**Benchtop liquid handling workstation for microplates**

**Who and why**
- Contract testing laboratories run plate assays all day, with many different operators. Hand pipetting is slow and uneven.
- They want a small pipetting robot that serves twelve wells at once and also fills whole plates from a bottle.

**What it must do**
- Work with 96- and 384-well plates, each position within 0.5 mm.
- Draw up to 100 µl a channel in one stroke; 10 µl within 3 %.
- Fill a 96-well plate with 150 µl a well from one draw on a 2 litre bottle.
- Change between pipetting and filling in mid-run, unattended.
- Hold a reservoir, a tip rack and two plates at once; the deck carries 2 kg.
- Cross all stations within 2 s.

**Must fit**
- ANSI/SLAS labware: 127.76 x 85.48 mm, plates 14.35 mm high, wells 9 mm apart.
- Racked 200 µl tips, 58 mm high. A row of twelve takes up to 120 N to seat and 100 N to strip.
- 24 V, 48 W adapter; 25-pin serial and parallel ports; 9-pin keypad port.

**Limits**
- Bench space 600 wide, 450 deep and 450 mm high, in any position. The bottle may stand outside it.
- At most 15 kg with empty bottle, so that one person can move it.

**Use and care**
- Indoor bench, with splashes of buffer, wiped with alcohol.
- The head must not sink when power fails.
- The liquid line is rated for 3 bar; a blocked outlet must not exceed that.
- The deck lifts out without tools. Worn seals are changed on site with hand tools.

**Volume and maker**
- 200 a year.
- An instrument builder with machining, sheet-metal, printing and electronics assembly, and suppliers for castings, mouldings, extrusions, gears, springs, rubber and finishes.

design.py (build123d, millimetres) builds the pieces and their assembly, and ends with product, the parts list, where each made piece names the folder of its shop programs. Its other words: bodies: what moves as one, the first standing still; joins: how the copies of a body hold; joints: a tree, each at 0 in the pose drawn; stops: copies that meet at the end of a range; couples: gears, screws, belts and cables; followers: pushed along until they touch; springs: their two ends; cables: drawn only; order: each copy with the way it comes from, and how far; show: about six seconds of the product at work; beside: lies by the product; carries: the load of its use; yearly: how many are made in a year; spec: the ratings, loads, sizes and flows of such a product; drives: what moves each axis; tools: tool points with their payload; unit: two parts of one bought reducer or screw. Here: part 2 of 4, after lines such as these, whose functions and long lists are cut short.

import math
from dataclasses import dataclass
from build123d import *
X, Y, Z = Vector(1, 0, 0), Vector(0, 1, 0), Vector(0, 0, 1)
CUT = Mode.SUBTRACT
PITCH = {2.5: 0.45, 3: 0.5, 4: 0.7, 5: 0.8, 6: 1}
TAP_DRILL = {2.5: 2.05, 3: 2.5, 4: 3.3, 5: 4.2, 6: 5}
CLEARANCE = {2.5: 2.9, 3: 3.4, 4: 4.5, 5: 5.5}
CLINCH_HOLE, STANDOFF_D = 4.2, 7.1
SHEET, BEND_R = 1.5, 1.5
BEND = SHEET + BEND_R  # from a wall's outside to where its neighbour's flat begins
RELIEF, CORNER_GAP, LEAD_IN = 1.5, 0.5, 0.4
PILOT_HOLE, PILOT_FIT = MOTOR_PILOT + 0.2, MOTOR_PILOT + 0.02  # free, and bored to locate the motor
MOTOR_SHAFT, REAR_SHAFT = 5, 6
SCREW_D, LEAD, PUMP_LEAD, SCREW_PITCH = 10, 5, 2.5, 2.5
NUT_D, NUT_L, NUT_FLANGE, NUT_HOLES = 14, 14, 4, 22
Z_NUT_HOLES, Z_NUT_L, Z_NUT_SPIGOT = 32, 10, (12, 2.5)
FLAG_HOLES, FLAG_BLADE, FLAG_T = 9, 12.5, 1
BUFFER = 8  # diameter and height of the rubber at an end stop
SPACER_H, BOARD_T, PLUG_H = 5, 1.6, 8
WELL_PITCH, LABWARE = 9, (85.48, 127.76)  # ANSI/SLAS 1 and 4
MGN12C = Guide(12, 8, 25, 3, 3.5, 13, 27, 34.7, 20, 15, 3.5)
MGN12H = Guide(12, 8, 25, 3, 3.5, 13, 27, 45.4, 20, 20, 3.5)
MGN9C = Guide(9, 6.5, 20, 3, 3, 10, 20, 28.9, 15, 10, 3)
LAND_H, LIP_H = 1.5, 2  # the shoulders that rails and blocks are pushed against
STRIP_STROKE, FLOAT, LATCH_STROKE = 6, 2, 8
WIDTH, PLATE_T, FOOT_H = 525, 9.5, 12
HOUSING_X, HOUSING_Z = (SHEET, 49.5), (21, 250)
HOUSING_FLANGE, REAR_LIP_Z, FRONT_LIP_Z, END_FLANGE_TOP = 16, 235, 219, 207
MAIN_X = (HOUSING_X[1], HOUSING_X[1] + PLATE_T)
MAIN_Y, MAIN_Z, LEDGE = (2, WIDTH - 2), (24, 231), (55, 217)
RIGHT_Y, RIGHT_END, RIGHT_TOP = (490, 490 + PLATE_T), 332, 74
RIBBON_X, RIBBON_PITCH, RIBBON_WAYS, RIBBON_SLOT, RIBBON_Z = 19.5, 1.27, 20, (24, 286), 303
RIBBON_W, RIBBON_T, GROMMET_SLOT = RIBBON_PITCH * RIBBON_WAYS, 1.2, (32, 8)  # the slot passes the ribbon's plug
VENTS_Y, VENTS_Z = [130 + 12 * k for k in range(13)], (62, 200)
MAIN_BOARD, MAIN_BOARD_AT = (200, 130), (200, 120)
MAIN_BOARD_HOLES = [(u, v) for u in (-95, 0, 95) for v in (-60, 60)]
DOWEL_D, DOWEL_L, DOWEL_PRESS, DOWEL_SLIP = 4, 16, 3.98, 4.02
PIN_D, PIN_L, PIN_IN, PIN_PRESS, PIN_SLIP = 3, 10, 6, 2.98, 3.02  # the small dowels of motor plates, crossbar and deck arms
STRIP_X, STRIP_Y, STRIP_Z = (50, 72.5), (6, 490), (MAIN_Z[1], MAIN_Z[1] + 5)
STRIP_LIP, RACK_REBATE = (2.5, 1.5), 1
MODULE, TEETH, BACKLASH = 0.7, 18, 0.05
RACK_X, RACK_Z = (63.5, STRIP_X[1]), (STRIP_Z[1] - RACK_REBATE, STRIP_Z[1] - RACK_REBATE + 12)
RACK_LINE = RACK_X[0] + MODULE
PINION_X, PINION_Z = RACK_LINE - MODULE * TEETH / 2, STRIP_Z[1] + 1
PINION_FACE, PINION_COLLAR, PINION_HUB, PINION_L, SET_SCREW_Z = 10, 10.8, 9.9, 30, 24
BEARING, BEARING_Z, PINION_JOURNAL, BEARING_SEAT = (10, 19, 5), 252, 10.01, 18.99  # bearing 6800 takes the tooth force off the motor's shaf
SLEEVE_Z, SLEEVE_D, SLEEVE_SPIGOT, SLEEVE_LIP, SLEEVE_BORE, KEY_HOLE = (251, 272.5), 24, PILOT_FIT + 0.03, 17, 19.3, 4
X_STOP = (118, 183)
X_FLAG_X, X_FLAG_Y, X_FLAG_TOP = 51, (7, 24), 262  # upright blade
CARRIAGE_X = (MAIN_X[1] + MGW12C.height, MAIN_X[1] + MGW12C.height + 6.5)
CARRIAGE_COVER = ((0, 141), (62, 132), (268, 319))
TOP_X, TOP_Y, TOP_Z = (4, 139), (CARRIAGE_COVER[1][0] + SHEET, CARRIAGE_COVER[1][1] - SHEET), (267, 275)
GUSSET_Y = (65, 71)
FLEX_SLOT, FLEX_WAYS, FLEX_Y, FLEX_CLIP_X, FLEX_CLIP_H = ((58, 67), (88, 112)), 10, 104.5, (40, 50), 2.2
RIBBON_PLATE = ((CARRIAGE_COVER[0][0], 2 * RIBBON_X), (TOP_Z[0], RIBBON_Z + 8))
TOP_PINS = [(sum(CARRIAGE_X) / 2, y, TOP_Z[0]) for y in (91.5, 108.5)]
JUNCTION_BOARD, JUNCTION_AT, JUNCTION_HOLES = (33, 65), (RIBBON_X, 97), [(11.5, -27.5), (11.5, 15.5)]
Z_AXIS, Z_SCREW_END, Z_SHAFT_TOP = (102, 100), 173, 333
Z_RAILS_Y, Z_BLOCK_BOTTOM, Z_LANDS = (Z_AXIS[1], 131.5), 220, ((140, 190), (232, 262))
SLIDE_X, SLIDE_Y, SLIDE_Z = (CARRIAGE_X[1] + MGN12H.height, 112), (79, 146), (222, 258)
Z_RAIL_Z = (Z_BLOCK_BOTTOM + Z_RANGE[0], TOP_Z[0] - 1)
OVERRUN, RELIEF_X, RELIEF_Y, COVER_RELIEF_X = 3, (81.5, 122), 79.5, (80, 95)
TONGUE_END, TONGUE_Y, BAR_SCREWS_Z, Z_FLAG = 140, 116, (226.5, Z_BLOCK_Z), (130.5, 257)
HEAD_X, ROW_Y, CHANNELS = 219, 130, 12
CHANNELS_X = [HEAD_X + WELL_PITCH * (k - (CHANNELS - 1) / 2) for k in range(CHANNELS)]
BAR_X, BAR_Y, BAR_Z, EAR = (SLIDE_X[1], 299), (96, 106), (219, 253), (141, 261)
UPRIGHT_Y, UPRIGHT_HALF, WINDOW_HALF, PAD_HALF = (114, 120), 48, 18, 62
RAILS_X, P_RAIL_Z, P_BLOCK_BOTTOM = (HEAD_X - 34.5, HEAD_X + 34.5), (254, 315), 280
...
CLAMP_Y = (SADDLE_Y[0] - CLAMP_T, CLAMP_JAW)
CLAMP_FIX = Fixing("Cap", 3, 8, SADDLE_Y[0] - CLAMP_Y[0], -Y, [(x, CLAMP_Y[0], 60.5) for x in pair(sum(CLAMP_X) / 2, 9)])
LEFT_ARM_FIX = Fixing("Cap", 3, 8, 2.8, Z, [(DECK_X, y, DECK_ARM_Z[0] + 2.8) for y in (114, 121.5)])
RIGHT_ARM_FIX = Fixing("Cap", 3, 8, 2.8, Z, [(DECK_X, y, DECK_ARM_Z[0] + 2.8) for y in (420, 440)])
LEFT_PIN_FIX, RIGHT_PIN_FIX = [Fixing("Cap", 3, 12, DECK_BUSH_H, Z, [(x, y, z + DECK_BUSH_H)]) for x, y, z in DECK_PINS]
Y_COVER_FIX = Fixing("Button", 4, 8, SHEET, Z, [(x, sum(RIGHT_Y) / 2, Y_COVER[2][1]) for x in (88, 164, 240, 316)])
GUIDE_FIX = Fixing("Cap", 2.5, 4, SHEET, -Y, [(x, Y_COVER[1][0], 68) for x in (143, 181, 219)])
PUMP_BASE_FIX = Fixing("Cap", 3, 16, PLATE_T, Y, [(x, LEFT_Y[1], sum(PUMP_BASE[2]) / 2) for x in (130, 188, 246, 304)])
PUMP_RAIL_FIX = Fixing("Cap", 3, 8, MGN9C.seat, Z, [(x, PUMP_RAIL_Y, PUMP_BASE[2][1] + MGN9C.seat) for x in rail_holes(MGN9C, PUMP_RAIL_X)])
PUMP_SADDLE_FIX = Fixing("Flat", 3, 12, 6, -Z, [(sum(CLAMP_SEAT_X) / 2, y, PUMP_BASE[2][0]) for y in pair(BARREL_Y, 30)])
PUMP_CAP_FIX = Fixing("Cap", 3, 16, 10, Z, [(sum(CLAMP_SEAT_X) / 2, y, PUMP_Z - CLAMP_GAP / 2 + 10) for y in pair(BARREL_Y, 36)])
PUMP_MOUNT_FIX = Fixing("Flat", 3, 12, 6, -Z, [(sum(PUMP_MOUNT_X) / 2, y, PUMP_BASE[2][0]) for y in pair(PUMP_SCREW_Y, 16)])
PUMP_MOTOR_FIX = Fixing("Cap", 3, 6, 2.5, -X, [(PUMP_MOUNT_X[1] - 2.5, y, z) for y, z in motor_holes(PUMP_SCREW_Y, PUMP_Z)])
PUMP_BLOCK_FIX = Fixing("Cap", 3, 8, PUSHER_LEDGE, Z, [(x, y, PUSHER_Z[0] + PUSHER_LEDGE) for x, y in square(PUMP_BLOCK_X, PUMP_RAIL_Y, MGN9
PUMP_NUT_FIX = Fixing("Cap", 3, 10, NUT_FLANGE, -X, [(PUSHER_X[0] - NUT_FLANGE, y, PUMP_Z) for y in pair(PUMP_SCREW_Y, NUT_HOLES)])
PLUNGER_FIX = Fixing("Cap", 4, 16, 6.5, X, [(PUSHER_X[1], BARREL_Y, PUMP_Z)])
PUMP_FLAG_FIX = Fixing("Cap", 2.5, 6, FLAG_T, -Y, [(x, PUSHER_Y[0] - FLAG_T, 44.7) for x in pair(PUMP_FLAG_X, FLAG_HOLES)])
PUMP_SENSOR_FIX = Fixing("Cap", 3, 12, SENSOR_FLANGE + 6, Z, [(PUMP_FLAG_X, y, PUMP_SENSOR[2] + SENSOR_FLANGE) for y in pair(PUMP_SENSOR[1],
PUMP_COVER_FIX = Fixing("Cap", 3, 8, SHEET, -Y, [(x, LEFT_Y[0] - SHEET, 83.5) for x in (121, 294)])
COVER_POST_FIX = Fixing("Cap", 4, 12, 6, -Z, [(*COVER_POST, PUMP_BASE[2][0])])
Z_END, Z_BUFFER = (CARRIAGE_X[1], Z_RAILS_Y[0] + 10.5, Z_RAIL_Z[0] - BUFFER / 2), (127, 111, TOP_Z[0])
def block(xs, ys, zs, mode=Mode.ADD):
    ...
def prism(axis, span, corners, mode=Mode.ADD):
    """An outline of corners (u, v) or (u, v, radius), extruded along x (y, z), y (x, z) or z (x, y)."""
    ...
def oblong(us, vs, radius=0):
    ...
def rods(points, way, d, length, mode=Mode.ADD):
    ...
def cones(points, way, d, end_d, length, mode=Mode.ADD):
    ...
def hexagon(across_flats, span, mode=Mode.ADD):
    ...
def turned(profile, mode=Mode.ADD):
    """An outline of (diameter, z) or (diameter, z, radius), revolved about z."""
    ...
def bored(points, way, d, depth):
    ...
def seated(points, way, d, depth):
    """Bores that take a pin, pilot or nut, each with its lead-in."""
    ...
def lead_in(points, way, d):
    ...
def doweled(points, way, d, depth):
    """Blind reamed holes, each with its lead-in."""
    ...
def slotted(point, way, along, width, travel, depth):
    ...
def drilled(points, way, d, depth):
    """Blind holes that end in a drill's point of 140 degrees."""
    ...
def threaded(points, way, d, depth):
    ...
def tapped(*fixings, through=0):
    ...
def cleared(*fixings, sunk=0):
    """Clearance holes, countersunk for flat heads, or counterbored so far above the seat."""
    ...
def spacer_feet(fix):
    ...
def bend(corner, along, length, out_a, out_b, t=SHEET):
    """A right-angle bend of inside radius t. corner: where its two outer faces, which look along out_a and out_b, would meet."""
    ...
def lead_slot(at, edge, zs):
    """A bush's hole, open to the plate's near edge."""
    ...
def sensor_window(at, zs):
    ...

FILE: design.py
def make_rear_panel():
    z0, z1 = HOUSING_Z
    tray = (HOUSING_FLANGE + 2, WIDTH - HOUSING_FLANGE - 2)
    low = z0 + BEND
    with BuildPart() as panel:
        prism("x", (0, SHEET), [
            (0, z0, 2), (tray[0] - RELIEF, z0), (tray[0] - RELIEF, low + 1), (tray[0], low + 1), (tray[0], low), (tray[1], low), (tray[1], low + 1),
            (tray[1] + RELIEF, low + 1), (tray[1] + RELIEF, z0), (WIDTH, z0, 2), (WIDTH, z1 - 1, 2), (0, z1 - 1, 2)])
        bend((0, tray[0], z0), Y, tray[1] - tray[0], -X, -Z)
        block((BEND, HOUSING_X[1] - 0.5), tray, (z0, z0 + SHEET))
        cleared(PANEL_FIX)
        bored(WALL_STUDS, X, CLEARANCE[3], SHEET)
        with BuildSketch(Plane.YZ):
            with Locations(*[(y, z) for y in VENTS_Y for z in VENTS_Z]):
                SlotOverall(36, 4, rotation=90)
        extrude(amount=SHEET, mode=CUT)
    return panel.part


def make_board(size, holes):
    with BuildPart() as board:
        prism("z", (0, BOARD_T), oblong(pair(0, size[0]), pair(0, size[1])))
        bored([(u, v, 0) for u, v in holes], Z, 3.2, BOARD_T)
    return board.part


def make_main_board():
    return make_board(MAIN_BOARD, MAIN_BOARD_HOLES)


def make_junction_board():
    return make_board(JUNCTION_BOARD, JUNCTION_HOLES)


def make_head_board():
    return make_board(HEAD_BOARD, HEAD_BOARD_HOLES)


# ---------------------------------------------------------------- X axis and carriage
def make_rack_strip():
    """Its lip lies on the face that carries the X rail, and the rack lies against its rebate: together they set the mesh."""
    (z0, z1), (wide, deep) = STRIP_Z, STRIP_LIP
    with BuildPart() as strip:
        block(STRIP_X, STRIP_Y, STRIP_Z)
        block((MAIN_X[1], MAIN_X[1] + wide), (LEDGE[0], STRIP_Y[1]), (z0 - deep, z0))
        block(RACK_X, STRIP_Y, RACK_Z, CUT)
        cleared(STRIP_FIX, sunk=4)
        tapped(RACK_FIX, through=RACK_Z[0] - z0)
        tapped(X_FLAG_FIX, through=z1 - z0)
    return strip.part


TOOTH_PITCH = math.pi * MODULE
RACK_GAPS = [y for y in (Z_AXIS[1] + k * TOOTH_PITCH for k in range(-50, 200)) if STRIP_Y[0] + 2 < y < STRIP_Y[1] - 2]


def make_rack_blank():
    with BuildPart() as blank:
        block(RACK_X, STRIP_Y, RACK_Z)
        cleared(RACK_FIX, sunk=4)
        tapped(RACK_END_FIX)
    return blank.part


def make_rack():
    slope, half = math.tan(math.radians(20)), TOOTH_PITCH / 4 + BACKLASH / 2
    tip, root = half + MODULE * slope, half - 1.25 * MODULE * slope
    floor = RACK_LINE + 1.25 * MODULE
    gaps = [c for y in RACK_GAPS for c in ((RACK_X[0], y - tip), (floor, y - root), (floor, y + root), (RACK_X[0], y + tip))]
    with BuildPart() as rack:
        add(make_rack_blank())
        prism("z", RACK_Z, [(RACK_X[0] - 1, gaps[0][1]), *gaps, (RACK_X[0] - 1, gaps[-1][1])], CUT)
    return rack.part


PINION_SHOULDER = BEARING_Z - PINION_Z
PINION_HUB_OUTLINE = [(PINION_COLLAR, PINION_FACE), (PINION_COLLAR, PINION_SHOULDER), (PINION_JOURNAL, PINION_SHOULDER), (PINION_JOURNAL, PINION_SHOULDER + BEARING[2]),
                      (PINION_HUB, PINION_SHOULDER + BEARING[2] + 0.5), (PINION_HUB, PINION_L - LEAD_IN), (PINION_HUB - 2 * LEAD_IN, PINION_L)]


def make_pinion():
    pitch_r = MODULE * TEETH / 2
    base_r, tip_r, root_r = pitch_r * math.cos(math.radians(20)), pitch_r + MODULE, pitch_r - 1.25 * MODULE

    def involute(r):
        pressure = math.acos(min(base_r / r, 1))
        return math.tan(pressure) - pressure

    def flank(r, side):
        angle = (TOOTH_PITCH / 4 - BACKLASH / 2) / pitch_r + involute(pitch_r) - involute(r)
        return r * math.cos(angle), side * r * math.sin(angle)

    with BuildPart() as pinion:
        with BuildSketch(mode=Mode.PRIVATE) as tooth:
            with BuildLine():
                for side in (-1, 1):
                    Line(flank(root_r - 0.3, side), flank(base_r, side))
                    ThreePointArc(*[flank(r, side) for r in (base_r, pitch_r, tip_r)])
                ThreePointArc(flank(tip_r, -1), (tip_r, 0), flank(tip_r, 1))
                Line(flank(root_r - 0.3, -1), flank(root_r - 0.3, 1))
            make_face()
        with BuildSketch():
            Circle(root_r)
            with PolarLocations(0, TEETH):
                add(tooth.sketch)
        extrude(amount=PINION_FACE)
        turned([(0, PINION_FACE), *PINION_HUB_OUTLINE, (0, PINION_L)])
        seated([(0, 0, PINION_L)], -Z, MOTOR_SHAFT, PINION_L)
        bored([(0, 0, SET_SCREW_Z)], -X, 3, PINION_HUB)
    return pinion.part


SLEEVE_L, SLEEVE_SHOULDER, SLEEVE_FLOOR = (z - SLEEVE_Z[0] for z in (SLEEVE_Z[1], TOP_Z[0], BEARING_Z))
SLEEVE_KEY_Z = PINION_Z + SET_SCREW_Z - SLEEVE_Z[0]
SLEEVE_INSIDE = [(SLEEVE_BORE + 2 * LEAD_IN, SLEEVE_L), (SLEEVE_BORE, SLEEVE_L - LEAD_IN), (SLEEVE_BORE, SLEEVE_FLOOR + BEARING[2] + 0.5),
                 (BEARING_SEAT, SLEEVE_FLOOR + BEARING[2]), (BEARING_SEAT, SLEEVE_FLOOR), (SLEEVE_LIP, SLEEVE_FLOOR), (SLEEVE_LIP, 0)]


def make_bearing_sleeve():
    """Pressed into the bore that locates the X motor, it holds the pinion's bearing in line with the shaft. A key reaches the set screw through its side."""
    with BuildPart() as sleeve:
        turned([*SLEEVE_INSIDE, (SLEEVE_D, 0), (SLEEVE_D, SLEEVE_SHOULDER), (SLEEVE_SPIGOT, SLEEVE_SHOULDER), (SLEEVE_SPIGOT, SLEEVE_L - 1), (SLEEVE_SPIGOT - 0.6, SLEEVE_L)])
        bored([(0, 0, SLEEVE_KEY_Z)], -X, KEY_HOLE, SLEEVE_D)
    return sleeve.part


def make_x_flag():
    z = STRIP_Z[1]
    with BuildPart() as flag:
        block((X_FLAG_X + BEND, RACK_X[0] - 0.3), X_FLAG_Y, (z, z + SHEET))
        bend((X_FLAG_X, X_FLAG_Y[0], z), Y, X_FLAG_Y[1] - X_FLAG_Y[0], -X, -Z)
        prism("x", (X_FLAG_X, X_FLAG_X + SHEET), [(X_FLAG_Y[0], z + BEND), (X_FLAG_Y[1], z + BEND), (X_FLAG_Y[1], X_FLAG_TOP, 1), (X_FLAG_Y[0], X_FLAG_TOP, 1)])
        cleared(X_FLAG_FIX)
    return flag.part


def make_carriage_plate():
    """Both Z rails are pushed against the lands between them, and the top plate is doweled to its edge."""
    near, tongue, far, low = 64, Z_AXIS[1] - 12, SLIDE_Y[1], Z_RAIL_Z[0] - BUFFER - 2
    (x0, x1), between = CARRIAGE_X, (Z_RAILS_Y[0] + MGN12H.rail_w / 2, Z_RAILS_Y[1] - MGN12H.rail_w / 2)
    with BuildPart() as plate:
        prism("x", CARRIAGE_X, [(near, TOP_Z[0]), (near, 188, 2), (tongue, 188, 6), (tongue, low, 4), (far, low, 4), (far, TOP_Z[0], 4)])
        for zs in Z_LANDS:
            prism("x", (x1, x1 + LAND_H), oblong(between, zs, 2))
        cleared(X_BLOCK_FIX, sunk=4)
        cleared(GUSSET_FIX)
        tapped(Z_RAIL_FIX, through=x1 - x0)
        tapped(TOP_FIX)
        doweled(TOP_PINS, -Z, PIN_PRESS, PIN_IN + 1)
        seated([Z_END], -X, DOWEL_PRESS, x1 - x0)
        seated([(x0, *X_STOP)], X, DOWEL_PRESS, x1 - x0 + LAND_H)
    return plate.part


def make_gusset():
    x, z = CARRIAGE_X[1], TOP_Z[0]
    with BuildPart() as gusset:
        prism("y", GUSSET_Y, [(x, z), (x, 237), (x + 2, 237), (111, 262), (111, z)])
        tapped(GUSSET_FIX, TOP_GUSSET_FIX)
    return gusset.part


X_SENSOR_WIRE = (X_SENSOR[0], 75.3)


def make_top_plate():
    with BuildPart() as plate:
        prism("z", TOP_Z, oblong(TOP_X, TOP_Y, 2))
        prism("z", TOP_Z, oblong((10, 24), (76, 118), 5), CUT)
        seated([(x, Z_AXIS[1], TOP_Z[1]) for x in (PINION_X, Z_AXIS[0])], -Z, PILOT_FIT, 8)
        seated(TOP_PINS, Z, PIN_SLIP, 8)
        prism("z", (TOP_Z[0], TOP_Z[0] + OVERRUN), oblong(RELIEF_X, (RELIEF_Y, TOP_Y[1] + 5), 3.2), CUT)
        lead_slot(X_SENSOR_WIRE, TOP_Y[0], TOP_Z)
        sensor_window(Z_SENSOR, TOP_Z)
        cleared(TOP_FIX, TOP_GUSSET_FIX, TOP_MOTORS_FIX, sunk=6)
        tapped(X_SENSOR_FIX, Z_SENSOR_FIX, through=8)
        tapped(CARRIAGE_NEAR_FIX, CARRIAGE_FAR_FIX, RIBBON_PLATE_FIX)
        bored([*spacer_feet(JUNCTION_FIX)], -Z, 3, 8)
        bored([Z_BUFFER], Z, 3, 8)
    return plate.part


def lid(xs, ys, top):
    """A cover's top, with the bends along its two sides."""
    flat = (xs[0] + BEND, xs[1] - BEND)
    block(flat, (ys[0] + BEND, ys[1] - BEND), (top - SHEET, top))
    for y, out in zip(ys, (-Y, Y)):
        bend((flat[0], y, top), X, flat[1] - flat[0], Z, out)


def end_wall(x, out, ys, zs):
    """The end of a cover, between its sides."""
    span = (ys[0] + BEND, ys[1] - BEND)
    bend((x, span[0], zs[1]), Y, span[1] - span[0], Z, out)
    prism("x", sorted((x, x - out.X * SHEET)), [
        (span[0], zs[1] - BEND), (span[0], zs[1] - BEND - 1), (ys[0] + SHEET + CORNER_GAP, zs[1] - BEND - 1), (ys[0] + SHEET + CORNER_GAP, zs[0]),
        (ys[1] - SHEET - CORNER_GAP, zs[0]), (ys[1] - SHEET - CORNER_GAP, zs[1] - BEND - 1), (span[1], zs[1] - BEND - 1), (span[1], zs[1] - BEND)])


def shoulders(xs, top):
    """The upper corners of a cover's side, which laps its ends."""
    z = top - BEND
    return [(xs[1], z - 1), (xs[1] - BEND, z - 1), (xs[1] - BEND, z), (xs[0] + BEND, z), (xs[0] + BEND, z - 1), (xs[0], z - 1)]


def make_carriage_cover():
    xs, ys, zs = CARRIAGE_COVER
    with BuildPart() as cover:
        lid(xs, ys, zs[1])
        for y in (ys[0], ys[1] - SHEET):
            prism("y", (y, y + SHEET), [(xs[0], zs[0], 2), (xs[1], zs[0], 2), *shoulders(xs, zs[1])])
        end_wall(xs[0], -X, ys, zs)
        end_wall(xs[1], X, ys, zs)
        for fix in (CARRIAGE_NEAR_FIX, CARRIAGE_FAR_FIX):
            for seat in fix.seats:
                slotted(Vector(seat) - Z * 2, -fix.way, Z, CLEARANCE[4], 4, fix.grip)
        bored([(*Z_AXIS, zs[1])], -Z, REAR_SHAFT + 2, SHEET)
        prism("z", (zs[1] - SHEET, zs[1]), oblong(*FLEX_SLOT, 1), CUT)
        block((xs[0], RIBBON_PLATE[0][1] + CORNER_GAP), (ys[1] - SHEET, ys[1]), (zs[0], RIBBON_PLATE[1][1] + CORNER_GAP), CUT)
        block(COVER_RELIEF_X, (ys[1] - SHEET, ys[1]), (zs[0], TOP_Z[0] + OVERRUN + CORNER_GAP), CUT)  # over the far Z block
    return cover.part


def make_ribbon_plate():
    """Holds the wide ribbon's grommet on the top plate, so that the cover lifts off with all plugs in."""
    ys = (TOP_Y[1], TOP_Y[1] + SHEET)
    with BuildPart() as plate:
        prism("y", ys, oblong(*RIBBON_PLATE, 1))
        prism("y", ys, oblong(*map(pair, (RIBBON_X, RIBBON_Z), GROMMET_SLOT), 1), CUT)
        cleared(RIBBON_PLATE_FIX)
    return plate.part


def make_home_flag():
    with BuildPart() as flag:
        prism("z", (0, FLAG_T), [(-7.5, -3.5, 1), (7.5, -3.5, 1), (7.5, 3.5, 1), (2.5, 3.5, 1), (2.5, FLAG_BLADE), (-2.5, FLAG_BLADE), (-2.5, 3.5, 1), (-7.5, 3.5, 1)])
        bored([(x, 0, 0) for x in pair(0, FLAG_HOLES)], Z, CLEARANCE[2.5], FLAG_T)
    return flag.part


# ---------------------------------------------------------------- Z slide and head
def make_z_slide():
    """Its lip lies against the near block's side, and its bore takes the nut's spigot."""
    (x0, x1), (y0, y1) = SLIDE_X, SLIDE_Y
    with BuildPart() as slide:
        block(SLIDE_X, SLIDE_Y, SLIDE_Z)
        block((x1, TONGUE_END), (BAR_Y[1], TONGUE_Y), SLIDE_Z)
        block((x0 - LIP_H, x0), (y0, Z_RAILS_Y[0] - MGN12H.block_w / 2), SLIDE_Z)
        seated([(*Z_AXIS, SLIDE_Z[1])], -Z, Z_NUT_SPIGOT[0], SLIDE_Z[1] - SLIDE_Z[0])
        cleared(Z_BLOCK_FIX, sunk=TONGUE_END - x0)
        cleared(BAR_FAR_FIX)
        tapped(BAR_NEAR_FIX, through=10)
        tapped(Z_NUT_FIX)
    return slide.part

def make_lower_bar():
    (x0, x1), (z0, z1) = BAR_X, BAR_Z
    with BuildPart() as bar:
        prism("y", BAR_Y, [(x0, z0), (x1, z0), (x1, z1), (EAR[0], z1, 4), (*EAR, 2), (x0, EAR[1], 2)])
        block(pair(HEAD_X, 2 * PAD_HALF), (BAR_Y[1], UPRIGHT_Y[0]), BAR_Z)
        cleared(BAR_NEAR_FIX)
        tapped(BAR_FAR_FIX, UPRIGHT_FIX, HEAD_FIX)
        doweled(BLOCK_DOWELS, -Y, DOWEL_PRESS, BLOCK_DOWEL_IN + 1)
        tapped(Z_FLAG_FIX, through=10)
        drilled([(x, BAR_Y[0], z) for x, z in HOOKS], Y, HOOK_SHANK, HOOK_L + 1)
    return bar.part


def make_rail_plate():
    """Doweled and screwed to the lower bar on its own, it stays when the syringe block comes off. Each rail is pushed against a land."""
    foot, sides, window = pair(HEAD_X, 2 * PAD_HALF), pair(HEAD_X, 2 * UPRIGHT_HALF), pair(HEAD_X, 2 * WINDOW_HALF)
    top, sill = HEAD_PLATE_Z[0], BAR_Z[1] + 4
    with BuildPart() as plate:
        prism("y", UPRIGHT_Y, [
            (foot[0], BAR_Z[0]), (foot[1], BAR_Z[0]), (foot[1], BLOCK_END_TOP), (sides[1], BLOCK_END_TOP, 4), (sides[1], top), (window[1], top),
            (window[1], sill, 4), (window[0], sill, 4), (window[0], top), (sides[0], top), (sides[0], BLOCK_END_TOP, 4), (foot[0], BLOCK_END_TOP)])
        for x, inward in zip(RAILS_X, (1, -1)):
            edge = x + inward * MGN12C.rail_w / 2
            prism("y", (UPRIGHT_Y[0] - LAND_H, UPRIGHT_Y[0]), oblong(sorted((edge, edge + inward * P_LAND_W)), P_LAND_Z, 1))
        cleared(HEAD_FIX)
        cleared(UPRIGHT_FIX, sunk=4)
        seated(BLOCK_DOWELS, Y, DOWEL_SLIP, 6)
        tapped(P_RAIL_FIX, through=6)
        tapped(HEAD_PLATE_FIX)
        doweled(HEAD_PINS, -Z, PIN_PRESS, PIN_IN + 1)
    return plate.part


def make_syringe_block():
    """With its syringes, pistons and crossbar it is a cartridge: six screws free it, and four dowels put it back in its place."""
    with BuildPart() as body:
        prism("z", (BLOCK_Z[0], BLOCK_END_TOP), oblong(BLOCK_X, BLOCK_Y, 1))
        block(pair(HEAD_X, 2 * RETAINER_HALF), BLOCK_Y, (BLOCK_END_TOP, BLOCK_Z[1]))
        slotted((HEAD_X, ROW_Y, SLOT_FLOOR), Z, X, SLOT_W, CHANNELS_X[-1] - CHANNELS_X[0], BLOCK_Z[1] - SLOT_FLOOR)
        bored([(x, ROW_Y, BLOCK_Z[0]) for x in CHANNELS_X], Z, SYRINGE_D + 0.3, SLOT_FLOOR - BLOCK_Z[0])
        bored([(x, ROW_Y, BLOCK_Z[0]) for x in POSTS_X], Z, POST_BORE, POST_FLOOR - BLOCK_Z[0])
        seated([(x, ROW_Y, BLOCK_END_TOP) for x in POSTS_X], -Z, POST_HEAD_D + 0.2, BLOCK_END_TOP - POST_FLOOR)
        cleared(HEAD_FIX)
        doweled([(x, BLOCK_Y[0], z) for x, _, z in BLOCK_DOWELS], Y, DOWEL_SLIP, 7)
        tapped(RETAINER_FIX)
    return body.part


SYRINGE_BORE_DEPTH = 31


def make_syringe():
    collar = SYRINGE_L - COLLAR_H
    with BuildPart() as syringe:
        turned([(0, 0), (NOZZLE_TIP_D, 0), (NOZZLE_D, NOZZLE_TAPER), (NOZZLE_D, NOZZLE_L), (SYRINGE_D, NOZZLE_L + 0.7), (SYRINGE_D, collar),
                (COLLAR_D, collar), (COLLAR_D, SYRINGE_L), (0, SYRINGE_L)])
        turned([(TIP_GROOVE_D, TIP_GROOVE_Z), (COLLAR_D, TIP_GROOVE_Z), (COLLAR_D, TIP_GROOVE_Z + TIP_GROOVE_W), (TIP_GROOVE_D, TIP_GROOVE_Z + TIP_GROOVE_W)], CUT)
        bored([(0, 0, SYRINGE_L)], -Z, SEAL_D, SEAL_H)
        cones([(0, 0, SYRINGE_L)], -Z, SEAL_MOUTH, SEAL_D, (SEAL_MOUTH - SEAL_D) / 2, CUT)
        drilled([(0, 0, SYRINGE_L)], -Z, SYRINGE_BORE, SYRINGE_BORE_DEPTH)
        bored([(0, 0, 0)], Z, AIR_BORE, SYRINGE_L)
    return syringe.part


def make_gland():
    """Its nose stands on the seal and its flange clear of the syringe, so the float spring's 6 N keep the ring on the seat's floor; it gives as the ring bulges or swells."""
    with BuildPart() as gland:
        turned([(GLAND_BORE, -GLAND_NOSE), (GLAND_NOSE_D - 0.3, -GLAND_NOSE), (GLAND_NOSE_D, 0.15 - GLAND_NOSE), (GLAND_NOSE_D, 0), (COLLAR_D, 0),
                (COLLAR_D, GLAND_FLANGE), (GLAND_D, GLAND_FLANGE), (GLAND_D, GLAND_L), (GLAND_BORE, GLAND_L)])
        lead_in([(0, 0, GLAND_L)], -Z, GLAND_BORE)
    return gland.part


def make_spring(sizes):
    with BuildPart() as spring:
        rods([(0, 0, 0)], Z, sizes["outer"], sizes["fitted_length"])
        bored([(0, 0, 0)], Z, sizes["outer"] - 2 * sizes["wire"], sizes["fitted_length"])
    return spring.part


def make_float_spring():
    return make_spring(FLOAT_SPRING)


def make_stripper_spring():
    return make_spring(STRIP_SPRING)


def make_piston():
    head = PISTON_L - PISTON_HEAD
    with BuildPart() as piston:
        turned([(0, 0), (PISTON_D - 0.6, 0), (PISTON_D, 0.8), (PISTON_D, head - NECK_L), (NECK_D, head - NECK_L), (NECK_D, head), (PISTON_D, head),
                (PISTON_D, PISTON_L), (0, PISTON_L)])
    return piston.part


RETAINER_HOLES, RETAINER_HOLE = [(x, ROW_Y, BLOCK_Z[1] + RETAINER_T) for x in CHANNELS_X], PISTON_D + 0.5


def make_retainer():
    zs = (BLOCK_Z[1], BLOCK_Z[1] + RETAINER_T)
    with BuildPart() as plate:
        prism("z", zs, oblong(pair(HEAD_X, 2 * RETAINER_HALF), (BLOCK_Y[0] + 0.2, BLOCK_Y[1]), 1))
        seated(RETAINER_HOLES, -Z, RETAINER_HOLE, RETAINER_T)
        cleared(RETAINER_FIX)
    return plate.part


def make_keeper():
    """A comb that holds the pistons by their necks, with side play."""
    zs = (CROSSBAR_Z[0] - SHEET, CROSSBAR_Z[0])
    with BuildPart() as comb:
        prism("z", zs, oblong(pair(HEAD_X, 2 * RETAINER_HALF), (ROW_Y - 4, CROSSBAR_Y[1]), 1))
        for x in CHANNELS_X:
            slotted((x, ROW_Y - 3, zs[0]), Z, Y, NECK_D + 0.3, 6, SHEET)
        cleared(KEEPER_FIX)
    return comb.part


def make_stripper_plate():
    zs = (BLOCK_Z[0] - STRIPPER_T, BLOCK_Z[0])
    with BuildPart() as plate:
        prism("z", zs, oblong((POSTS_X[0] - 6, POSTS_X[1] + 6), pair(ROW_Y, 21), 3))
        bored([(x, ROW_Y, zs[0]) for x in CHANNELS_X], Z, NOZZLE_D + 0.8, STRIPPER_T)
        cleared(STRIPPER_FIX)
    return plate.part


POST_SHOULDER = POST_FLOOR + STRIP_STROKE - BLOCK_Z[0]


def make_stripper_post():
    """A screwdriver in its slot holds it against the stripper plate's screw; the adjuster's tip bridges the slot."""
    neck, (wide, deep) = POST_L - POST_HEAD, POST_SLOT
    with BuildPart() as post:
        turned([(0, 0), (POST_D - 0.4, 0), (POST_D, 0.2), (POST_D, POST_SHOULDER), (POST_STEP_D, POST_SHOULDER), (POST_STEP_D, neck), (POST_HEAD_D, neck),
                (POST_HEAD_D, POST_L), (0, POST_L)])
        threaded([(0, 0, 0)], Z, STRIPPER_FIX.d, STRIPPER_FIX.depth)
        block(pair(0, POST_HEAD_D), pair(0, wide), (POST_L - deep, POST_L), CUT)
    return post.part


YOKE_EDGE = RAILS_X[0] - MGN12C.block_w / 2


def make_yoke(corner=0):
    """Joins the two guide blocks and the nut, and reaches through the rail plate to the crossbar. Its lip lies against the rear block's side.

    corner: the radius under the lip, until it is milled out from behind.
    """
    ends, boss, lip = (YOKE_EDGE - YOKE_LIP, HEAD_X + UPRIGHT_HALF + 1), pair(HEAD_X, 2 * BOSS_HALF), YOKE_Y[1] + YOKE_LIP + 0.5
    with BuildPart() as yoke:
        prism("z", YOKE_Z, [(ends[0], YOKE_Y[0]), (ends[1], YOKE_Y[0]), (ends[1], YOKE_Y[1]), (boss[1], YOKE_Y[1], 4.5), (boss[1], CROSSBAR_Y[0]),
                            (boss[0], CROSSBAR_Y[0]), (boss[0], YOKE_Y[1], 4.5), (YOKE_EDGE, YOKE_Y[1], corner), (YOKE_EDGE, lip), (ends[0], lip)])
        bored([(*P_AXIS, YOKE_Z[0])], Z, SCREW_D + 1, YOKE_Z[1] - YOKE_Z[0])
        seated([(*P_AXIS, YOKE_Z[0])], Z, NUT_D + 0.05, NUT_L - NUT_FLANGE + 0.5)
        cleared(P_BLOCK_FIX, sunk=4)
        tapped(P_NUT_FIX, CROSSBAR_FIX)
        doweled(YOKE_PINS, -Y, PIN_PRESS, PIN_IN + 1)
        tapped(P_FLAG_FIX, through=8)
    return yoke.part


def make_crossbar():
    (x0, x1), (y0, y1) = CROSSBAR_X, CROSSBAR_Y
    with BuildPart() as bar:
        prism("z", CROSSBAR_Z, [(x0 + 2, y0), (x1 - 4, y0), (x1, y0 + 4), (x1, y1 - 4), (x1 - 4, y1), (x0 + 2, y1), (x0, y1 - 2), (x0, y0 + 2)])
        seated([(x, ROW_Y, CROSSBAR_Z[0]) for x in CHANNELS_X], Z, PISTON_D + 0.3, PISTON_HEAD + PISTON_PLAY)
        cleared(CROSSBAR_FIX, ADJUSTERS)
        doweled(YOKE_PINS, Y, PIN_SLIP, PIN_L - PIN_IN + 1)
        tapped(ADJUSTERS, through=CROSSBAR_Z[1] - CROSSBAR_Z[0])
        tapped(KEEPER_FIX)
    return bar.part


LATCH_WIRE = (227, 79.3)


def make_head_plate():
    with BuildPart() as plate:
        prism("z", HEAD_PLATE_Z, oblong(HEAD_PLATE_X, HEAD_PLATE_Y, 2))
        seated([(*P_AXIS, HEAD_PLATE_Z[1])], -Z, PILOT_FIT, 8)
        seated(HEAD_PINS, Z, PIN_SLIP, 8)
        lead_slot(LATCH_WIRE, HEAD_PLATE_Y[0], HEAD_PLATE_Z)
        mortise = [pair(sum(span) / 2, span[1] - span[0] + TENON_PLAY) for span in (TENON_X, LATCH_POST_Y)]
        prism("z", (HEAD_PLATE_Z[0], HEAD_PLATE_Z[0] + TENON_H), oblong(*mortise, TENON_R), CUT)
        sensor_window(P_SENSOR, HEAD_PLATE_Z)
        cleared(HEAD_PLATE_FIX, P_MOTOR_FIX, sunk=4)
        cleared(LATCH_POST_FIX)
        tapped(P_SENSOR_FIX, through=8)
        tapped(HEAD_NEAR_FIX, HEAD_FAR_FIX)
        bored(spacer_feet(HEAD_BOARD_FIX), -Z, 3, 8)
    return plate.part


def make_latch_post():
    """Its tenon clocks it in the head plate, and the solenoid's end lies against its foot, which sets the pin upright."""
    shoulder = HEAD_PLATE_Z[0] - 0.3
    with BuildPart() as post:
        block(LATCH_POST_X, LATCH_POST_Y, (LATCH_Z[1], shoulder))
        prism("z", (shoulder, HEAD_PLATE_Z[0] + TENON_H), oblong(TENON_X, LATCH_POST_Y, TENON_R))
        tapped(LATCH_POST_FIX)
        tapped(LATCH_FIX, through=8)
    return post.part


def make_head_cover():
    (x0, x1), ys, (low, top) = HEAD_COVER
    waist = HEAD_PLATE_Z[0] + 1.3
    upper = shoulders((x0 - BEND, x1), top)[:4]
    with BuildPart() as cover:
        lid((x0 - BEND, x1), ys, top)
        prism("y", (ys[0], ys[0] + SHEET), [(x0, waist, 2), (177, low, 2), (231, low, 2), (x1, waist, 2), *upper])
        prism("y", (ys[1] - SHEET, ys[1]), [(x0, waist - 3, 2), (188, low, 2), (188, BLOCK_Z[1], 2), (x1, BLOCK_Z[1], 2), *upper])  # guards the pistons
        end_wall(x1, X, ys, (waist, top))
        cleared(HEAD_NEAR_FIX, HEAD_FAR_FIX)
        bored([(164, ys[0], z) for z in (349, 362)], Y, 3.5, SHEET)
        bored([(*P_AXIS, top)], -Z, REAR_SHAFT + 2, SHEET)
    return cover.part


# ---------------------------------------------------------------- manifold and its holder
def make_pick_up_pin():
    """The cone under its head draws the bracket home from a millimetre away."""
    shank, cone = HOOK_SHANK + 0.025, (HOOK_HEAD - HOOK_NECK) / 2  # the shank is pressed in
    with BuildPart() as pin:
        turned([(0, -HOOK_L), (shank - 0.4, -HOOK_L), (shank, 0.5 - HOOK_L), (shank, 0), (HOOK_NECK, 0), (HOOK_NECK, HOOK_GAP), (HOOK_HEAD, HOOK_GAP + cone),
                (HOOK_HEAD, HOOK_END - HOOK_CHAMFER), (HOOK_HEAD - 2 * HOOK_CHAMFER, HOOK_END), (0, HOOK_END)])
    return pin.part


def make_manifold_bracket():
    """Hangs by four keyholes on the pick-up pins. The latch pin stands in the hole of its tab, so that it can't slide off them when lifted.

    The solenoid leaves the parked manifold through the notch round that tab.
    """
    xs, y, z = (142, 284), BAR_Y[0], CARRIER_Z[1]
    tab, notch, root = pair(LATCH[0], 11), pair(LATCH[0], LATCH_NOTCH), TAB_TOP - BEND
    with BuildPart() as bracket:
        prism("y", (y - SHEET, y), [
            (xs[0], z + BEND), (xs[1], z + BEND), (xs[1], BAR_Z[1], 2), (notch[1], BAR_Z[1], 2), (notch[1], root - 1), (tab[1], root - 1), (tab[1], root),
            (tab[0], root), (tab[0], root - 1), (notch[0], root - 1), (notch[0], BAR_Z[1], 2), (xs[0], BAR_Z[1], 2)])
        bend((xs[0], y, z), X, xs[1] - xs[0], Y, -Z)
        prism("z", (z, z + SHEET), [(xs[0], y - BEND), (xs[0], MANIFOLD_Y - MANIFOLD_W / 2, 2), (xs[1], MANIFOLD_Y - MANIFOLD_W / 2, 2), (xs[1], y - BEND)])
        bend((tab[0], y, TAB_TOP), X, tab[1] - tab[0], Y, Z)
        prism("z", (TAB_TOP - SHEET, TAB_TOP), [(tab[0], y - BEND), (tab[0], LATCH[1] - 5.5, 2), (tab[1], LATCH[1] - 5.5, 2), (tab[1], y - BEND)])
        for x, high in HOOKS:
            slotted((x, y, high - (KEYHOLE_W - HOOK_NECK + HOOK_LIFT) / 2), -Y, Z, KEYHOLE_W, HOOK_LIFT, SHEET)
        bored([(x, y, high - HOOK_LIFT) for x, high in HOOKS], -Y, KEYHOLE_D, SHEET)
        slotted((*LATCH, TAB_TOP), -Z, X, LATCH_NOSE + 1.5, LATCH_SLOT, SHEET)
        cleared(MANIFOLD_FIX)
    return bracket.part


def make_manifold_bar():
    (x0, x1), (y0, y1) = CARRIER_X, pair(MANIFOLD_Y, MANIFOLD_W)
    with BuildPart() as bar:
        prism("z", CARRIER_Z, [(x0, y0, 1), (x1, y0, 1), (x1, y1, 1), (x0 + 6, y1), (x0, y1 - 6)])
        cleared(MANIFOLD_FIX)
        bored(SOCKETS, Z, SOCKET_THREAD, SOCKET_STUD)
    return bar.part


def make_manifold_body():
    ys = pair(MANIFOLD_Y, MANIFOLD_W)
    with BuildPart() as body:
        block(MANIFOLD_X, ys, MANIFOLD_Z)
        bored([(MANIFOLD_X[0], MANIFOLD_Y, GALLERY_Z)], X, GALLERY_D, MANIFOLD_X[1] - MANIFOLD_X[0])
        bored([(x, MANIFOLD_Y, MANIFOLD_Z[0]) for x in TUBES_X], Z, TUBE_HOLE, GALLERY_Z - MANIFOLD_Z[0])
        bored([(INLET_X, ys[0], GALLERY_Z)], Y, INLET_D, INLET_THREAD + 1.5 * PITCH[INLET_D])
        drilled([(INLET_X, ys[0], GALLERY_Z)], Y, TAP_DRILL[INLET_D], (MANIFOLD_W + GALLERY_D) / 2 + 0.4)
        tapped(MANIFOLD_FIX)
    return body.part


def make_manifold_tube():
    with BuildPart() as tube:
        rods([(0, 0, 0)], Z, TUBE_D, TUBE_L)
        bored([(0, 0, 0)], Z, TUBE_BORE, TUBE_L)
    return tube.part


def make_seat_socket():
    with BuildPart() as socket:
        turned([(0, -SOCKET_L), (SOCKET_D, -SOCKET_L), (SOCKET_D, 0), (SOCKET_NECK, 0), (SOCKET_NECK, SOCKET_RELIEF), (SOCKET_THREAD, SOCKET_RELIEF),
                (SOCKET_THREAD, SOCKET_STUD - 0.35), (SOCKET_NECK, SOCKET_STUD), (0, SOCKET_STUD)])
        doweled([(0, 0, -SOCKET_L)], Z, SOCKET_HOLE, SOCKET_DEPTH)
    return socket.part


def make_arm_block():
    (x0, x1), (y0, y1), zs = ARM_BLOCK
    with BuildPart() as body:
        prism("z", zs, [(x0, y0), (x1, y0), (x1, y1, 5), (x0, y1)])
        tapped(ARM_BLOCK_FIX, ARM_FIX)
    return body.part


def make_holder_arm():
    x0, (z0, z1) = MAIN_X[1], ARM_Z
    with BuildPart() as arm:
        prism("y", ARM_Y, [(x0, z0), (ARM_END - 3, z0), (ARM_END, z0 + 3), (ARM_END, z1), (ARM_END - 15, z1), (263, ARM_NOTCH, 5.5), (161, ARM_NOTCH, 5.5), (154, z1), (x0, z1)])
        with BuildSketch(Plane.XZ.offset(-ARM_Y[0]), mode=Mode.PRIVATE) as groove:
            with BuildLine() as wire:
                FilletPolyline((HANGER_X - HANGER_R - HANGER_FOOT - 0.5, HANGER_Z[0]), (HANGER_X, HANGER_Z[0]), (HANGER_X, z1 + 1), radius=HANGER_R)
            SlotArc(wire.wire(), HANGER_GROOVE)
        extrude(groove.sketch, HANGER_D, dir=Y, mode=CUT)
        cleared(ARM_FIX, TROUGH_FIX)
        tapped(HANGER_FIX, through=6)
        tapped(SEAT_FIX)
        threaded([(SPARE_SEAT_X + d, sum(ARM_Y) / 2, z1) for d in SEAT_SCREWS], -Z, SEAT_FIX.d, SEAT_FIX.depth)  # a second place for the rear seat
    return arm.part


def make_seat():
    half, (wide, long) = SEAT_HALF, SEAT_TONGUE
    with BuildPart() as seat:
        prism("z", (0, SEAT_T), [(-half, -3), (half, -3), (half, long, 2), (half - wide, long, 2), (half - wide, 6, 3.2), (-half, 6)])
        bored([(d, 0, 0) for d in SEAT_SCREWS], Z, CLEARANCE[3], SEAT_T)
        seated([(*SEAT_PIN, SEAT_T)], -Z, SEAT_PIN_D, SEAT_T)
    return seat.part


def make_seat_pin():
    d = SEAT_PIN_D + 0.02  # pressed in
    with BuildPart() as pin:
        turned([(0, 0), (d, 0), (d, SEAT_PIN_L - SEAT_PIN_CONE), (0.6, SEAT_PIN_L), (0, SEAT_PIN_L)])
    return pin.part


def make_trough():
    (x0, x1), (y0, y1), (z0, z1) = TROUGH_X, TROUGH_Y, TROUGH_Z
    with BuildPart() as trough:
        prism("z", TROUGH_Z, oblong(TROUGH_X, TROUGH_Y, 2))
        block((BASIN_X[1] + 2, x1), TROUGH_Y, (z1 - 4, z1), CUT)
        prism("z", (z0 + 3, z1), oblong(BASIN_X, (y0 + 3, y1 - 3), 6.5), CUT)
        rods([(*DRAIN, z0)], -Z, 11, 10)
        bored([(*DRAIN, z0 + 3)], -Z, 6, 13)
        tapped(TROUGH_FIX)
    return trough.part


def make_hanger():
    """A whip of spring wire with a flat hook for the delivery tube's sleeve: it bows after the manifold, and takes the slack back."""
    (z0, z1), r, arch = HANGER_Z, HANGER_R, 2 * ARCH_R
    low, tip, curl = HOOK_Z + HOOK_R, arch + HOOK_RUN + 2 * HOOK_R, HOOK_Z + HOOK_R + HANGER_TIP
    with BuildPart() as hanger:
        with BuildLine(Plane.XZ) as path:
            Line((-r - HANGER_FOOT, z0), (-r, z0))
            RadiusArc((-r, z0), (0, z0 + r), -r)
            Line((0, z0 + r), (0, z1))
            ThreePointArc((0, z1), (ARCH_R, z1 + ARCH_R), (arch, z1))
            Line((arch, z1), (arch, low))
            RadiusArc((arch, low), (arch + HOOK_R, HOOK_Z), -HOOK_R)
            Line((arch + HOOK_R, HOOK_Z), (tip - HOOK_R, HOOK_Z))
            RadiusArc((tip - HOOK_R, HOOK_Z), (tip, low), -HOOK_R)
            Line((tip, low), (tip, curl))
            ThreePointArc((tip, curl), (tip - HOOK_R, curl + HOOK_R), (tip - 2 * HOOK_R, curl))
            Line((tip - 2 * HOOK_R, curl), (tip - 2 * HOOK_R, curl - CURL_END))
        with BuildSketch(Plane(origin=(-r - HANGER_FOOT, 0, z0), z_dir=X)):
            Circle(HANGER_D / 2)
        sweep(path=path.line)
    return hanger.part


# ---------------------------------------------------------------- Y axis and deck
def make_roller_bar():
    xs, ys, zs = ROLLER_BAR
    with BuildPart() as bar:
        prism("y", ys, oblong(xs, zs, 3))
        bored([(x, ys[0], ROLLER_Z) for x in ROLLERS_X], Y, AXLE_THREAD, ys[1] - ys[0])
        cleared(ROLLER_BAR_FIX)
    return bar.part


AXLE_SEAT = ROLLER_Y - ROLLER_BAR[1][0]
AXLE_GROOVE = AXLE_SEAT + ROLLER[2] + 0.05
AXLE_L, AXLE_THREAD_Z = AXLE_GROOVE + 1.8, (1.5, 10)


def make_roller_axle():
    back, journal = -AXLE_FLANGE[1] - AXLE_HEAD[1], ROLLER[0] - 0.01
    with BuildPart() as axle:
        turned([(0, back), (AXLE_HEAD[0] - 1, back), (AXLE_HEAD[0], back + 0.5), (AXLE_HEAD[0], -AXLE_FLANGE[1]), (AXLE_FLANGE[0], -AXLE_FLANGE[1]), (AXLE_FLANGE[0], 0),
                (AXLE_NECK, 0), (AXLE_NECK, AXLE_THREAD_Z[0]), (AXLE_THREAD, AXLE_THREAD_Z[0]), (AXLE_THREAD, AXLE_THREAD_Z[1] - 0.7), (AXLE_NECK, AXLE_THREAD_Z[1]),
                (AXLE_NECK, AXLE_SEAT), (journal, AXLE_SEAT), (journal, AXLE_GROOVE), (CLIP_D, AXLE_GROOVE), (CLIP_D, AXLE_GROOVE + CLIP_T + 0.05),
                (journal, AXLE_GROOVE + CLIP_T + 0.05), (journal, AXLE_L - 0.3), (journal - 0.6, AXLE_L), (0, AXLE_L)])
        hexagon(AXLE_FLATS, (back, AXLE_L), Mode.INTERSECT)
    return axle.part


def make_y_motor_bracket():
    xs, y, z, t = pair(PULLEY_X, 42), RIGHT_Y[0], Y_MOTOR_Z, BRACKET_T
    with BuildPart() as bracket:
        prism("z", (z, z + t), [(xs[0], y - 2 * t), (xs[0], PULLEY_Y - 21, 3), (xs[1], PULLEY_Y - 21, 3), (xs[1], y - 2 * t)])
        bend((xs[0], y, z), X, xs[1] - xs[0], Y, -Z, t)
        prism("y", (y - t, y), [(xs[0], z + 2 * t), (xs[1], z + 2 * t), (xs[1], RIGHT_TOP - 1, 2), (xs[0], RIGHT_TOP - 1, 2)])
        bored([(PULLEY_X, PULLEY_Y, z)], Z, PILOT_HOLE + 0.2, t)
        cleared(Y_MOTOR_FIX, Y_BRACKET_FIX)
    return bracket.part

def make_idler_bracket():
    """Its key slides in the right side. The jack screw in its lug tensions the belt and bears the pull, 110 N at a stall; two screws hold it to the plate."""
    (xs, ys, zs), (wide, deep), (long, thick, high) = IDLER_BLOCK, IDLER_KEY, JACK_LUG
    with BuildPart() as bracket:
        block(xs, ys, zs)
        block(xs, (ys[1], ys[1] + deep - 0.2), pair(IDLER_KEY_Z, wide - 0.06))
        block((xs[0], xs[0] + long), (ys[1] - thick, ys[1]), (zs[1], zs[1] + high))
        threaded([(IDLER_X, PULLEY_Y, IDLER_SHELF)], -Z, 4, IDLER_STUD + 1.5 * PITCH[4])
        tapped(IDLER_FIX)
        tapped(JACK_FIX, through=long)
    return bracket.part


def make_y_saddle():
    (x0, x1), (z0, z1) = SADDLE_X, SADDLE_Z
    with BuildPart() as saddle:
        prism("y", SADDLE_Y, [(x0, z0, 2), (x0 + 28, z0, 2), (x0 + 38, 38, 6), (BEAM_X[1] + 3, 38, 2), (x1, 54, 2), (x1, z1, 2), (x0, z1, 2)])
        cleared(Y_BLOCK_FIX, sunk=4)
        cleared(BEAM_FIX)
        tapped(CLAMP_FIX, through=6)
        tapped(Y_FLAG_FIX)
    return saddle.part


def make_belt_clamp():
    """Its heel seats on the saddle; its jaw squeezes the belt's back, and takes eight teeth in grooves."""
    heel, (wide, deep) = BELT_Z - BELT_W / 2 - 1.5, BELT_TOOTH
    with BuildPart() as clamp:
        block(CLAMP_X, CLAMP_Y, (56, SADDLE_Z[1]))
        block(CLAMP_X, (CLAMP_JAW, SADDLE_Y[0]), (56, heel))
        for k in range(8):
            slotted((sum(CLAMP_X) / 2 + BELT_PITCH * (k - 3.5), CLAMP_JAW, BELT_Z + 0.5), -Y, Z, wide, BELT_W + 1.6, deep)
        cleared(CLAMP_FIX)
    return clamp.part


def make_cross_beam():
    (y0, y1), top = BEAM_Y, DECK_ARM_Z[0]
    with BuildPart() as beam:
        prism("x", BEAM_X, [(y0, top), (y0, top - 12), (420, top - 12, 8), (440, 40, 4), (SADDLE_Y[0], 40), (SADDLE_Y[0], 62), (y1, 62, 4.5), (y1, top)])
        tapped(BEAM_FIX, LEFT_ARM_FIX, RIGHT_ARM_FIX)
        doweled(LEFT_ARM_PINS + RIGHT_ARM_PINS, -Z, PIN_PRESS, PIN_IN + 1)
    return beam.part


def make_left_arm():
    """The floating arm: its lip rides on the rollers, and two dowels keep its web parallel to their row, 1.6 off the axles' ends."""
    xs, (z0, z1), ride = LEFT_ARM_X, DECK_ARM_Z, ROLLER_Z + ROLLER[1] / 2
    web = LEFT_WEB_Y
    with BuildPart() as arm:
        prism("x", xs, [(web[0], z0), (LEFT_ARM_END, z0), (LEFT_ARM_END, z1), (web[1], z1), (web[1], ride + 3), (ROLLER_Y, ride + 3), (ROLLER_Y, ride), (web[0], ride)])
        cleared(LEFT_ARM_FIX, sunk=4)
        seated(LEFT_ARM_PINS, Z, PIN_SLIP, z1 - z0)
        tapped(LEFT_PIN_FIX, through=z1 - z0)
    return arm.part


def make_right_arm():
    """As wide as the deck, it reaches over the Y cover to beyond the last row of tips."""
    with BuildPart() as arm:
        prism("z", DECK_ARM_Z, oblong(pair(DECK_X, DECK_W), RIGHT_ARM_Y, 4))
        for x in pair(DECK_X, 68):
            prism("z", DECK_ARM_Z, oblong(pair(x, 40), pair(sum(RIGHT_ARM_Y) / 2, 60), 6.5), CUT)
        block(pair(DECK_X, DECK_W), (RIGHT_ARM_STEP[0], RIGHT_ARM_Y[1]), (DECK_ARM_Z[0], DECK_ARM_Z[0] + RIGHT_ARM_STEP[1]), CUT)
        cleared(RIGHT_ARM_FIX, sunk=4)
        seated(RIGHT_ARM_PINS, Z, PIN_SLIP, 6)
        tapped(RIGHT_PIN_FIX, through=6)
    return arm.part


NESTS = [(y, [size + NEST_PLAY for size in sizes]) for ys, sizes in ((STATIONS, LABWARE[::-1]), ([FILL_Y], LABWARE)) for y in ys]


def make_deck_blank():
    """Four ANSI/SLAS nests with walls between them, the second for labware either way round; a hole for the right pin and a notch for the left.

    Between the arms two ribs bear the seating of tips, wherever their rack is put.
    """
    (z0, z1), (x0, x1) = DECK_Z, pair(DECK_X, DECK_W)
    with BuildPart() as deck:
        prism("z", DECK_Z, oblong((x0, x1), DECK_Y, 5))
        for xs in ((x0, x0 + RIB_W), (x1 - RIB_W, x1)):
            block(xs, RIB_Y, (RIB_BOTTOM, z0))
        for y, (wide, long) in NESTS:
            prism("z", (NEST_FLOOR, z1), oblong(pair(DECK_X, wide), pair(y, long), NEST_R), CUT)
        for y, wide, long in WINDOWS:
            prism("z", DECK_Z, oblong(pair(DECK_X, wide), pair(y, long), 6.5), CUT)
        seated(DECK_PINS[1:], Z, DECK_BUSH_D + 0.2, z1 - z0)
        slotted(Vector(DECK_PINS[0]) - Y * 3.5, Z, Y, DECK_BUSH_D + 0.2, 8, z1 - z0)
    return deck.part


def make_deck():
    with BuildPart() as deck:
        add(make_deck_blank())
        for y, (wide, long) in NESTS:
            with BuildSketch(Plane.XY.offset(DECK_Z[1] - NEST_LEAD_IN)):
                with Locations((DECK_X, y)):
                    RectangleRounded(wide, long, NEST_R)
            extrude(amount=NEST_LEAD_IN, taper=-45, mode=CUT)
    return deck.part


def make_plate_holder():
    """Lifts a plate to the manifold's tubes, above the reservoir's rim and below the tips' tops; its rim fits inside the plate's skirt."""
    (w, l), inset = LABWARE, 2 * SKIRT + 0.4
    with BuildPart() as holder:
        prism("z", (0, HOLDER_H), oblong(pair(0, w), pair(0, l), 3.2))
        prism("z", (HOLDER_H, HOLDER_H + HOLDER_RIM), oblong(pair(0, w - inset), pair(0, l - inset), 2))
        prism("z", (0, HOLDER_H + HOLDER_RIM), oblong(pair(0, w - 2 * HOLDER_WALL), pair(0, l - 2 * HOLDER_WALL), 8.5), CUT)
    return holder.part


def make_y_cover():
    xs, (y0, y1), (z0, z1) = Y_COVER
    with BuildPart() as cover:
        prism("z", (z1 - SHEET, z1), [(xs[0], y0 + BEND), (xs[1], y0 + BEND), (xs[1], y1, 2), (xs[0], y1, 2)])
        bend((xs[0], y0, z1), X, xs[1] - xs[0], Z, -Y)
        prism("y", (y0, y0 + SHEET), [(xs[0], z1 - BEND), (xs[0], z0, 1), (xs[1], z0, 1), (xs[1], z1 - BEND)])
        cleared(Y_COVER_FIX, GUIDE_FIX)
    return cover.part


def make_belt_guide():
    """Keeps the belt's free run off the cover's lip."""
    y = Y_COVER[1][0] + SHEET
    with BuildPart() as guide:
        prism("y", (y, y + 3), oblong((135, 227), (64.5, 72.4), 1))
        tapped(GUIDE_FIX, through=3)
    return guide.part


# ---------------------------------------------------------------- pump
def make_pump_base():
    xs, ys, zs = PUMP_BASE
    with BuildPart() as base:
        prism("z", zs, oblong(xs, ys, 2))
        prism("z", zs, oblong((136, 176), (14, 66), 6.5), CUT)
        cleared(PUMP_SADDLE_FIX, PUMP_MOUNT_FIX, COVER_POST_FIX, PUMP_SENSOR_FIX)
        tapped(PUMP_RAIL_FIX, through=6)
        tapped(PUMP_BASE_FIX)
    return base.part


def barrel_clamp(zs):
    """Half of the split clamp that squeezes the barrel in its groove."""
    xs = (CLAMP_SEAT_X[0] + 0.1, CLAMP_SEAT_X[1] - 0.1)
    block(xs, pair(BARREL_Y, 2 * CLAMP_HALF), zs)
    bored([(xs[0], BARREL_Y, PUMP_Z)], X, CLAMP_SEAT_D, xs[1] - xs[0])


def make_pump_saddle():
    with BuildPart() as saddle:
        barrel_clamp((PUMP_BASE[2][1], PUMP_Z - CLAMP_GAP / 2))
        tapped(PUMP_SADDLE_FIX, PUMP_CAP_FIX)
    return saddle.part


def make_pump_cap():
    with BuildPart() as cap:
        barrel_clamp((PUMP_Z + CLAMP_GAP / 2, PUMP_Z + 19))
        cleared(PUMP_CAP_FIX, sunk=12)
    return cap.part


BARREL_L, BARREL_GROOVE = BARREL_X[1] - BARREL_X[0], [x - BARREL_X[0] for x in CLAMP_SEAT_X]
PORTS = [(d, 0, 0) for d in (-PORT_OFFSET, PORT_OFFSET)]
MOUTH_L = (MOUTH_D - PUMP_BORE) / 2 / math.tan(math.radians(MOUTH_ANGLE))


def make_pump_barrel():
    """The seal goes in over a cone with rounded edges, and stays short of it at the end of the stroke."""
    with BuildPart() as barrel:
        turned([(0, 0), (BARREL_D - 1, 0), (BARREL_D, 0.5), (BARREL_D, BARREL_GROOVE[0]), (CLAMP_SEAT_D, BARREL_GROOVE[0]), (CLAMP_SEAT_D, BARREL_GROOVE[1]),
                (BARREL_D, BARREL_GROOVE[1]), (BARREL_D, BARREL_L), (MOUTH_D, BARREL_L, MOUTH_EDGE_R), (PUMP_BORE, BARREL_L - MOUTH_L, MOUTH_BLEND_R),
                (PUMP_BORE, BARREL_FLOOR), (0, BARREL_FLOOR)])
        threaded(PORTS, Z, 5, PORT_THREAD + 0.5)
        bored(PORTS, Z, 2.5, BARREL_FLOOR)
    return barrel.part


def make_pump_plunger():
    groove = pair(PLUNGER_GROOVE_Z, PLUNGER_GROOVE_W)
    with BuildPart() as plunger:
        turned([(0, 0), (PLUNGER_D - 1, 0), (PLUNGER_D, 0.5), (PLUNGER_D, groove[0]), (PLUNGER_GROOVE_D, groove[0]), (PLUNGER_GROOVE_D, groove[1]), (PLUNGER_D, groove[1]),
                (PLUNGER_D, PLUNGER_HEAD), (ROD_D, PLUNGER_HEAD), (ROD_D, PLUNGER_L), (0, PLUNGER_L)])
        threaded([(0, 0, PLUNGER_L)], -Z, PLUNGER_FIX.d, PLUNGER_FIX.depth)
    return plunger.part


def make_pump_carriage():
    (x0, x1), (y0, y1), z0, toe = PUSHER_X, PUSHER_Y, PUSHER_Z[0], PUMP_BLOCK_X + MGN9C.block_l / 2 - 0.3
    with BuildPart() as carriage:
        block(PUSHER_X, PUSHER_Y, PUSHER_Z)
        for high, wide, radius in ((8, 42, 2.2), (PUSHER_LEDGE, 50.5, 2.7)):
            prism("z", (z0, z0 + high), [(x0, y0), (toe, y0), (toe, wide), (x1, wide, radius), (x1, y1), (x0, y1)])
        block((PUSHER_X[0], PUMP_RAIL_X[1]), (PUSHER_Y[0], PUSHER_Y[0] + 7), (z0, z0 + 1.5), CUT)  # passes over the sensor
        seated([(PUSHER_X[0], PUMP_SCREW_Y, PUMP_Z)], X, NUT_D + 0.2, 6.5)
        cleared(PUMP_BLOCK_FIX, sunk=3)
        cleared(PLUNGER_FIX)
        tapped(PUMP_NUT_FIX, through=6.5)
        tapped(PUMP_FLAG_FIX)
    return carriage.part


def make_pump_mount():
    z0 = PUMP_BASE[2][1]
    with BuildPart() as mount:
        prism("x", PUMP_MOUNT_X, [(PUMP_SCREW_Y - 24, z0), (PUMP_SCREW_Y + 21, z0), (PUMP_SCREW_Y + 21, PUMP_Z + 21, 2), (PUMP_SCREW_Y - 24, PUMP_Z + 21, 2)])
        seated([(PUMP_MOUNT_X[1], PUMP_SCREW_Y, PUMP_Z)], -X, PILOT_HOLE, 6)
        cleared(PUMP_MOTOR_FIX, sunk=4)
        tapped(PUMP_MOUNT_FIX)
    return mount.part


def make_pump_cover():
    (x0, x1), (y0, y1), (z0, z1) = PUMP_COVER
    flat, far, notch = (x0, x1 - BEND), y1 - BEND, (172, 258)
    with BuildPart() as cover:
        block(flat, (y0 + BEND, far), (z1 - SHEET, z1))
        bend((x0, y0, z1), X, flat[1] - x0, Z, -Y)
        prism("y", (y0, y0 + SHEET), [(x0, z0, 1), (notch[0], z0), (notch[0], z0 + 4, 1), (notch[1], z0 + 4, 1), (notch[1], z0), (x1, z0, 1), *shoulders((x0 - BEND, x1), z1)[:4]])
        end_wall(x1, X, (y0, y1), (z0, z1))
        bend((x0, y1, z1 - SHEET), X, flat[1] - x0, Y, -Z)
        block(flat, (y1 - SHEET, y1), (z1 + BEND_R, ROLLER_BAR[2][0] - 0.2))
        cleared(PUMP_COVER_FIX)
        bored([(*at, z1) for at in (COVER_POST, COVER_SPARE)], -Z, STANDOFF_D, SHEET)
    return cover.part


# ---------------------------------------------------------------- bought parts
ORIGIN = [(0, 0, 0)]
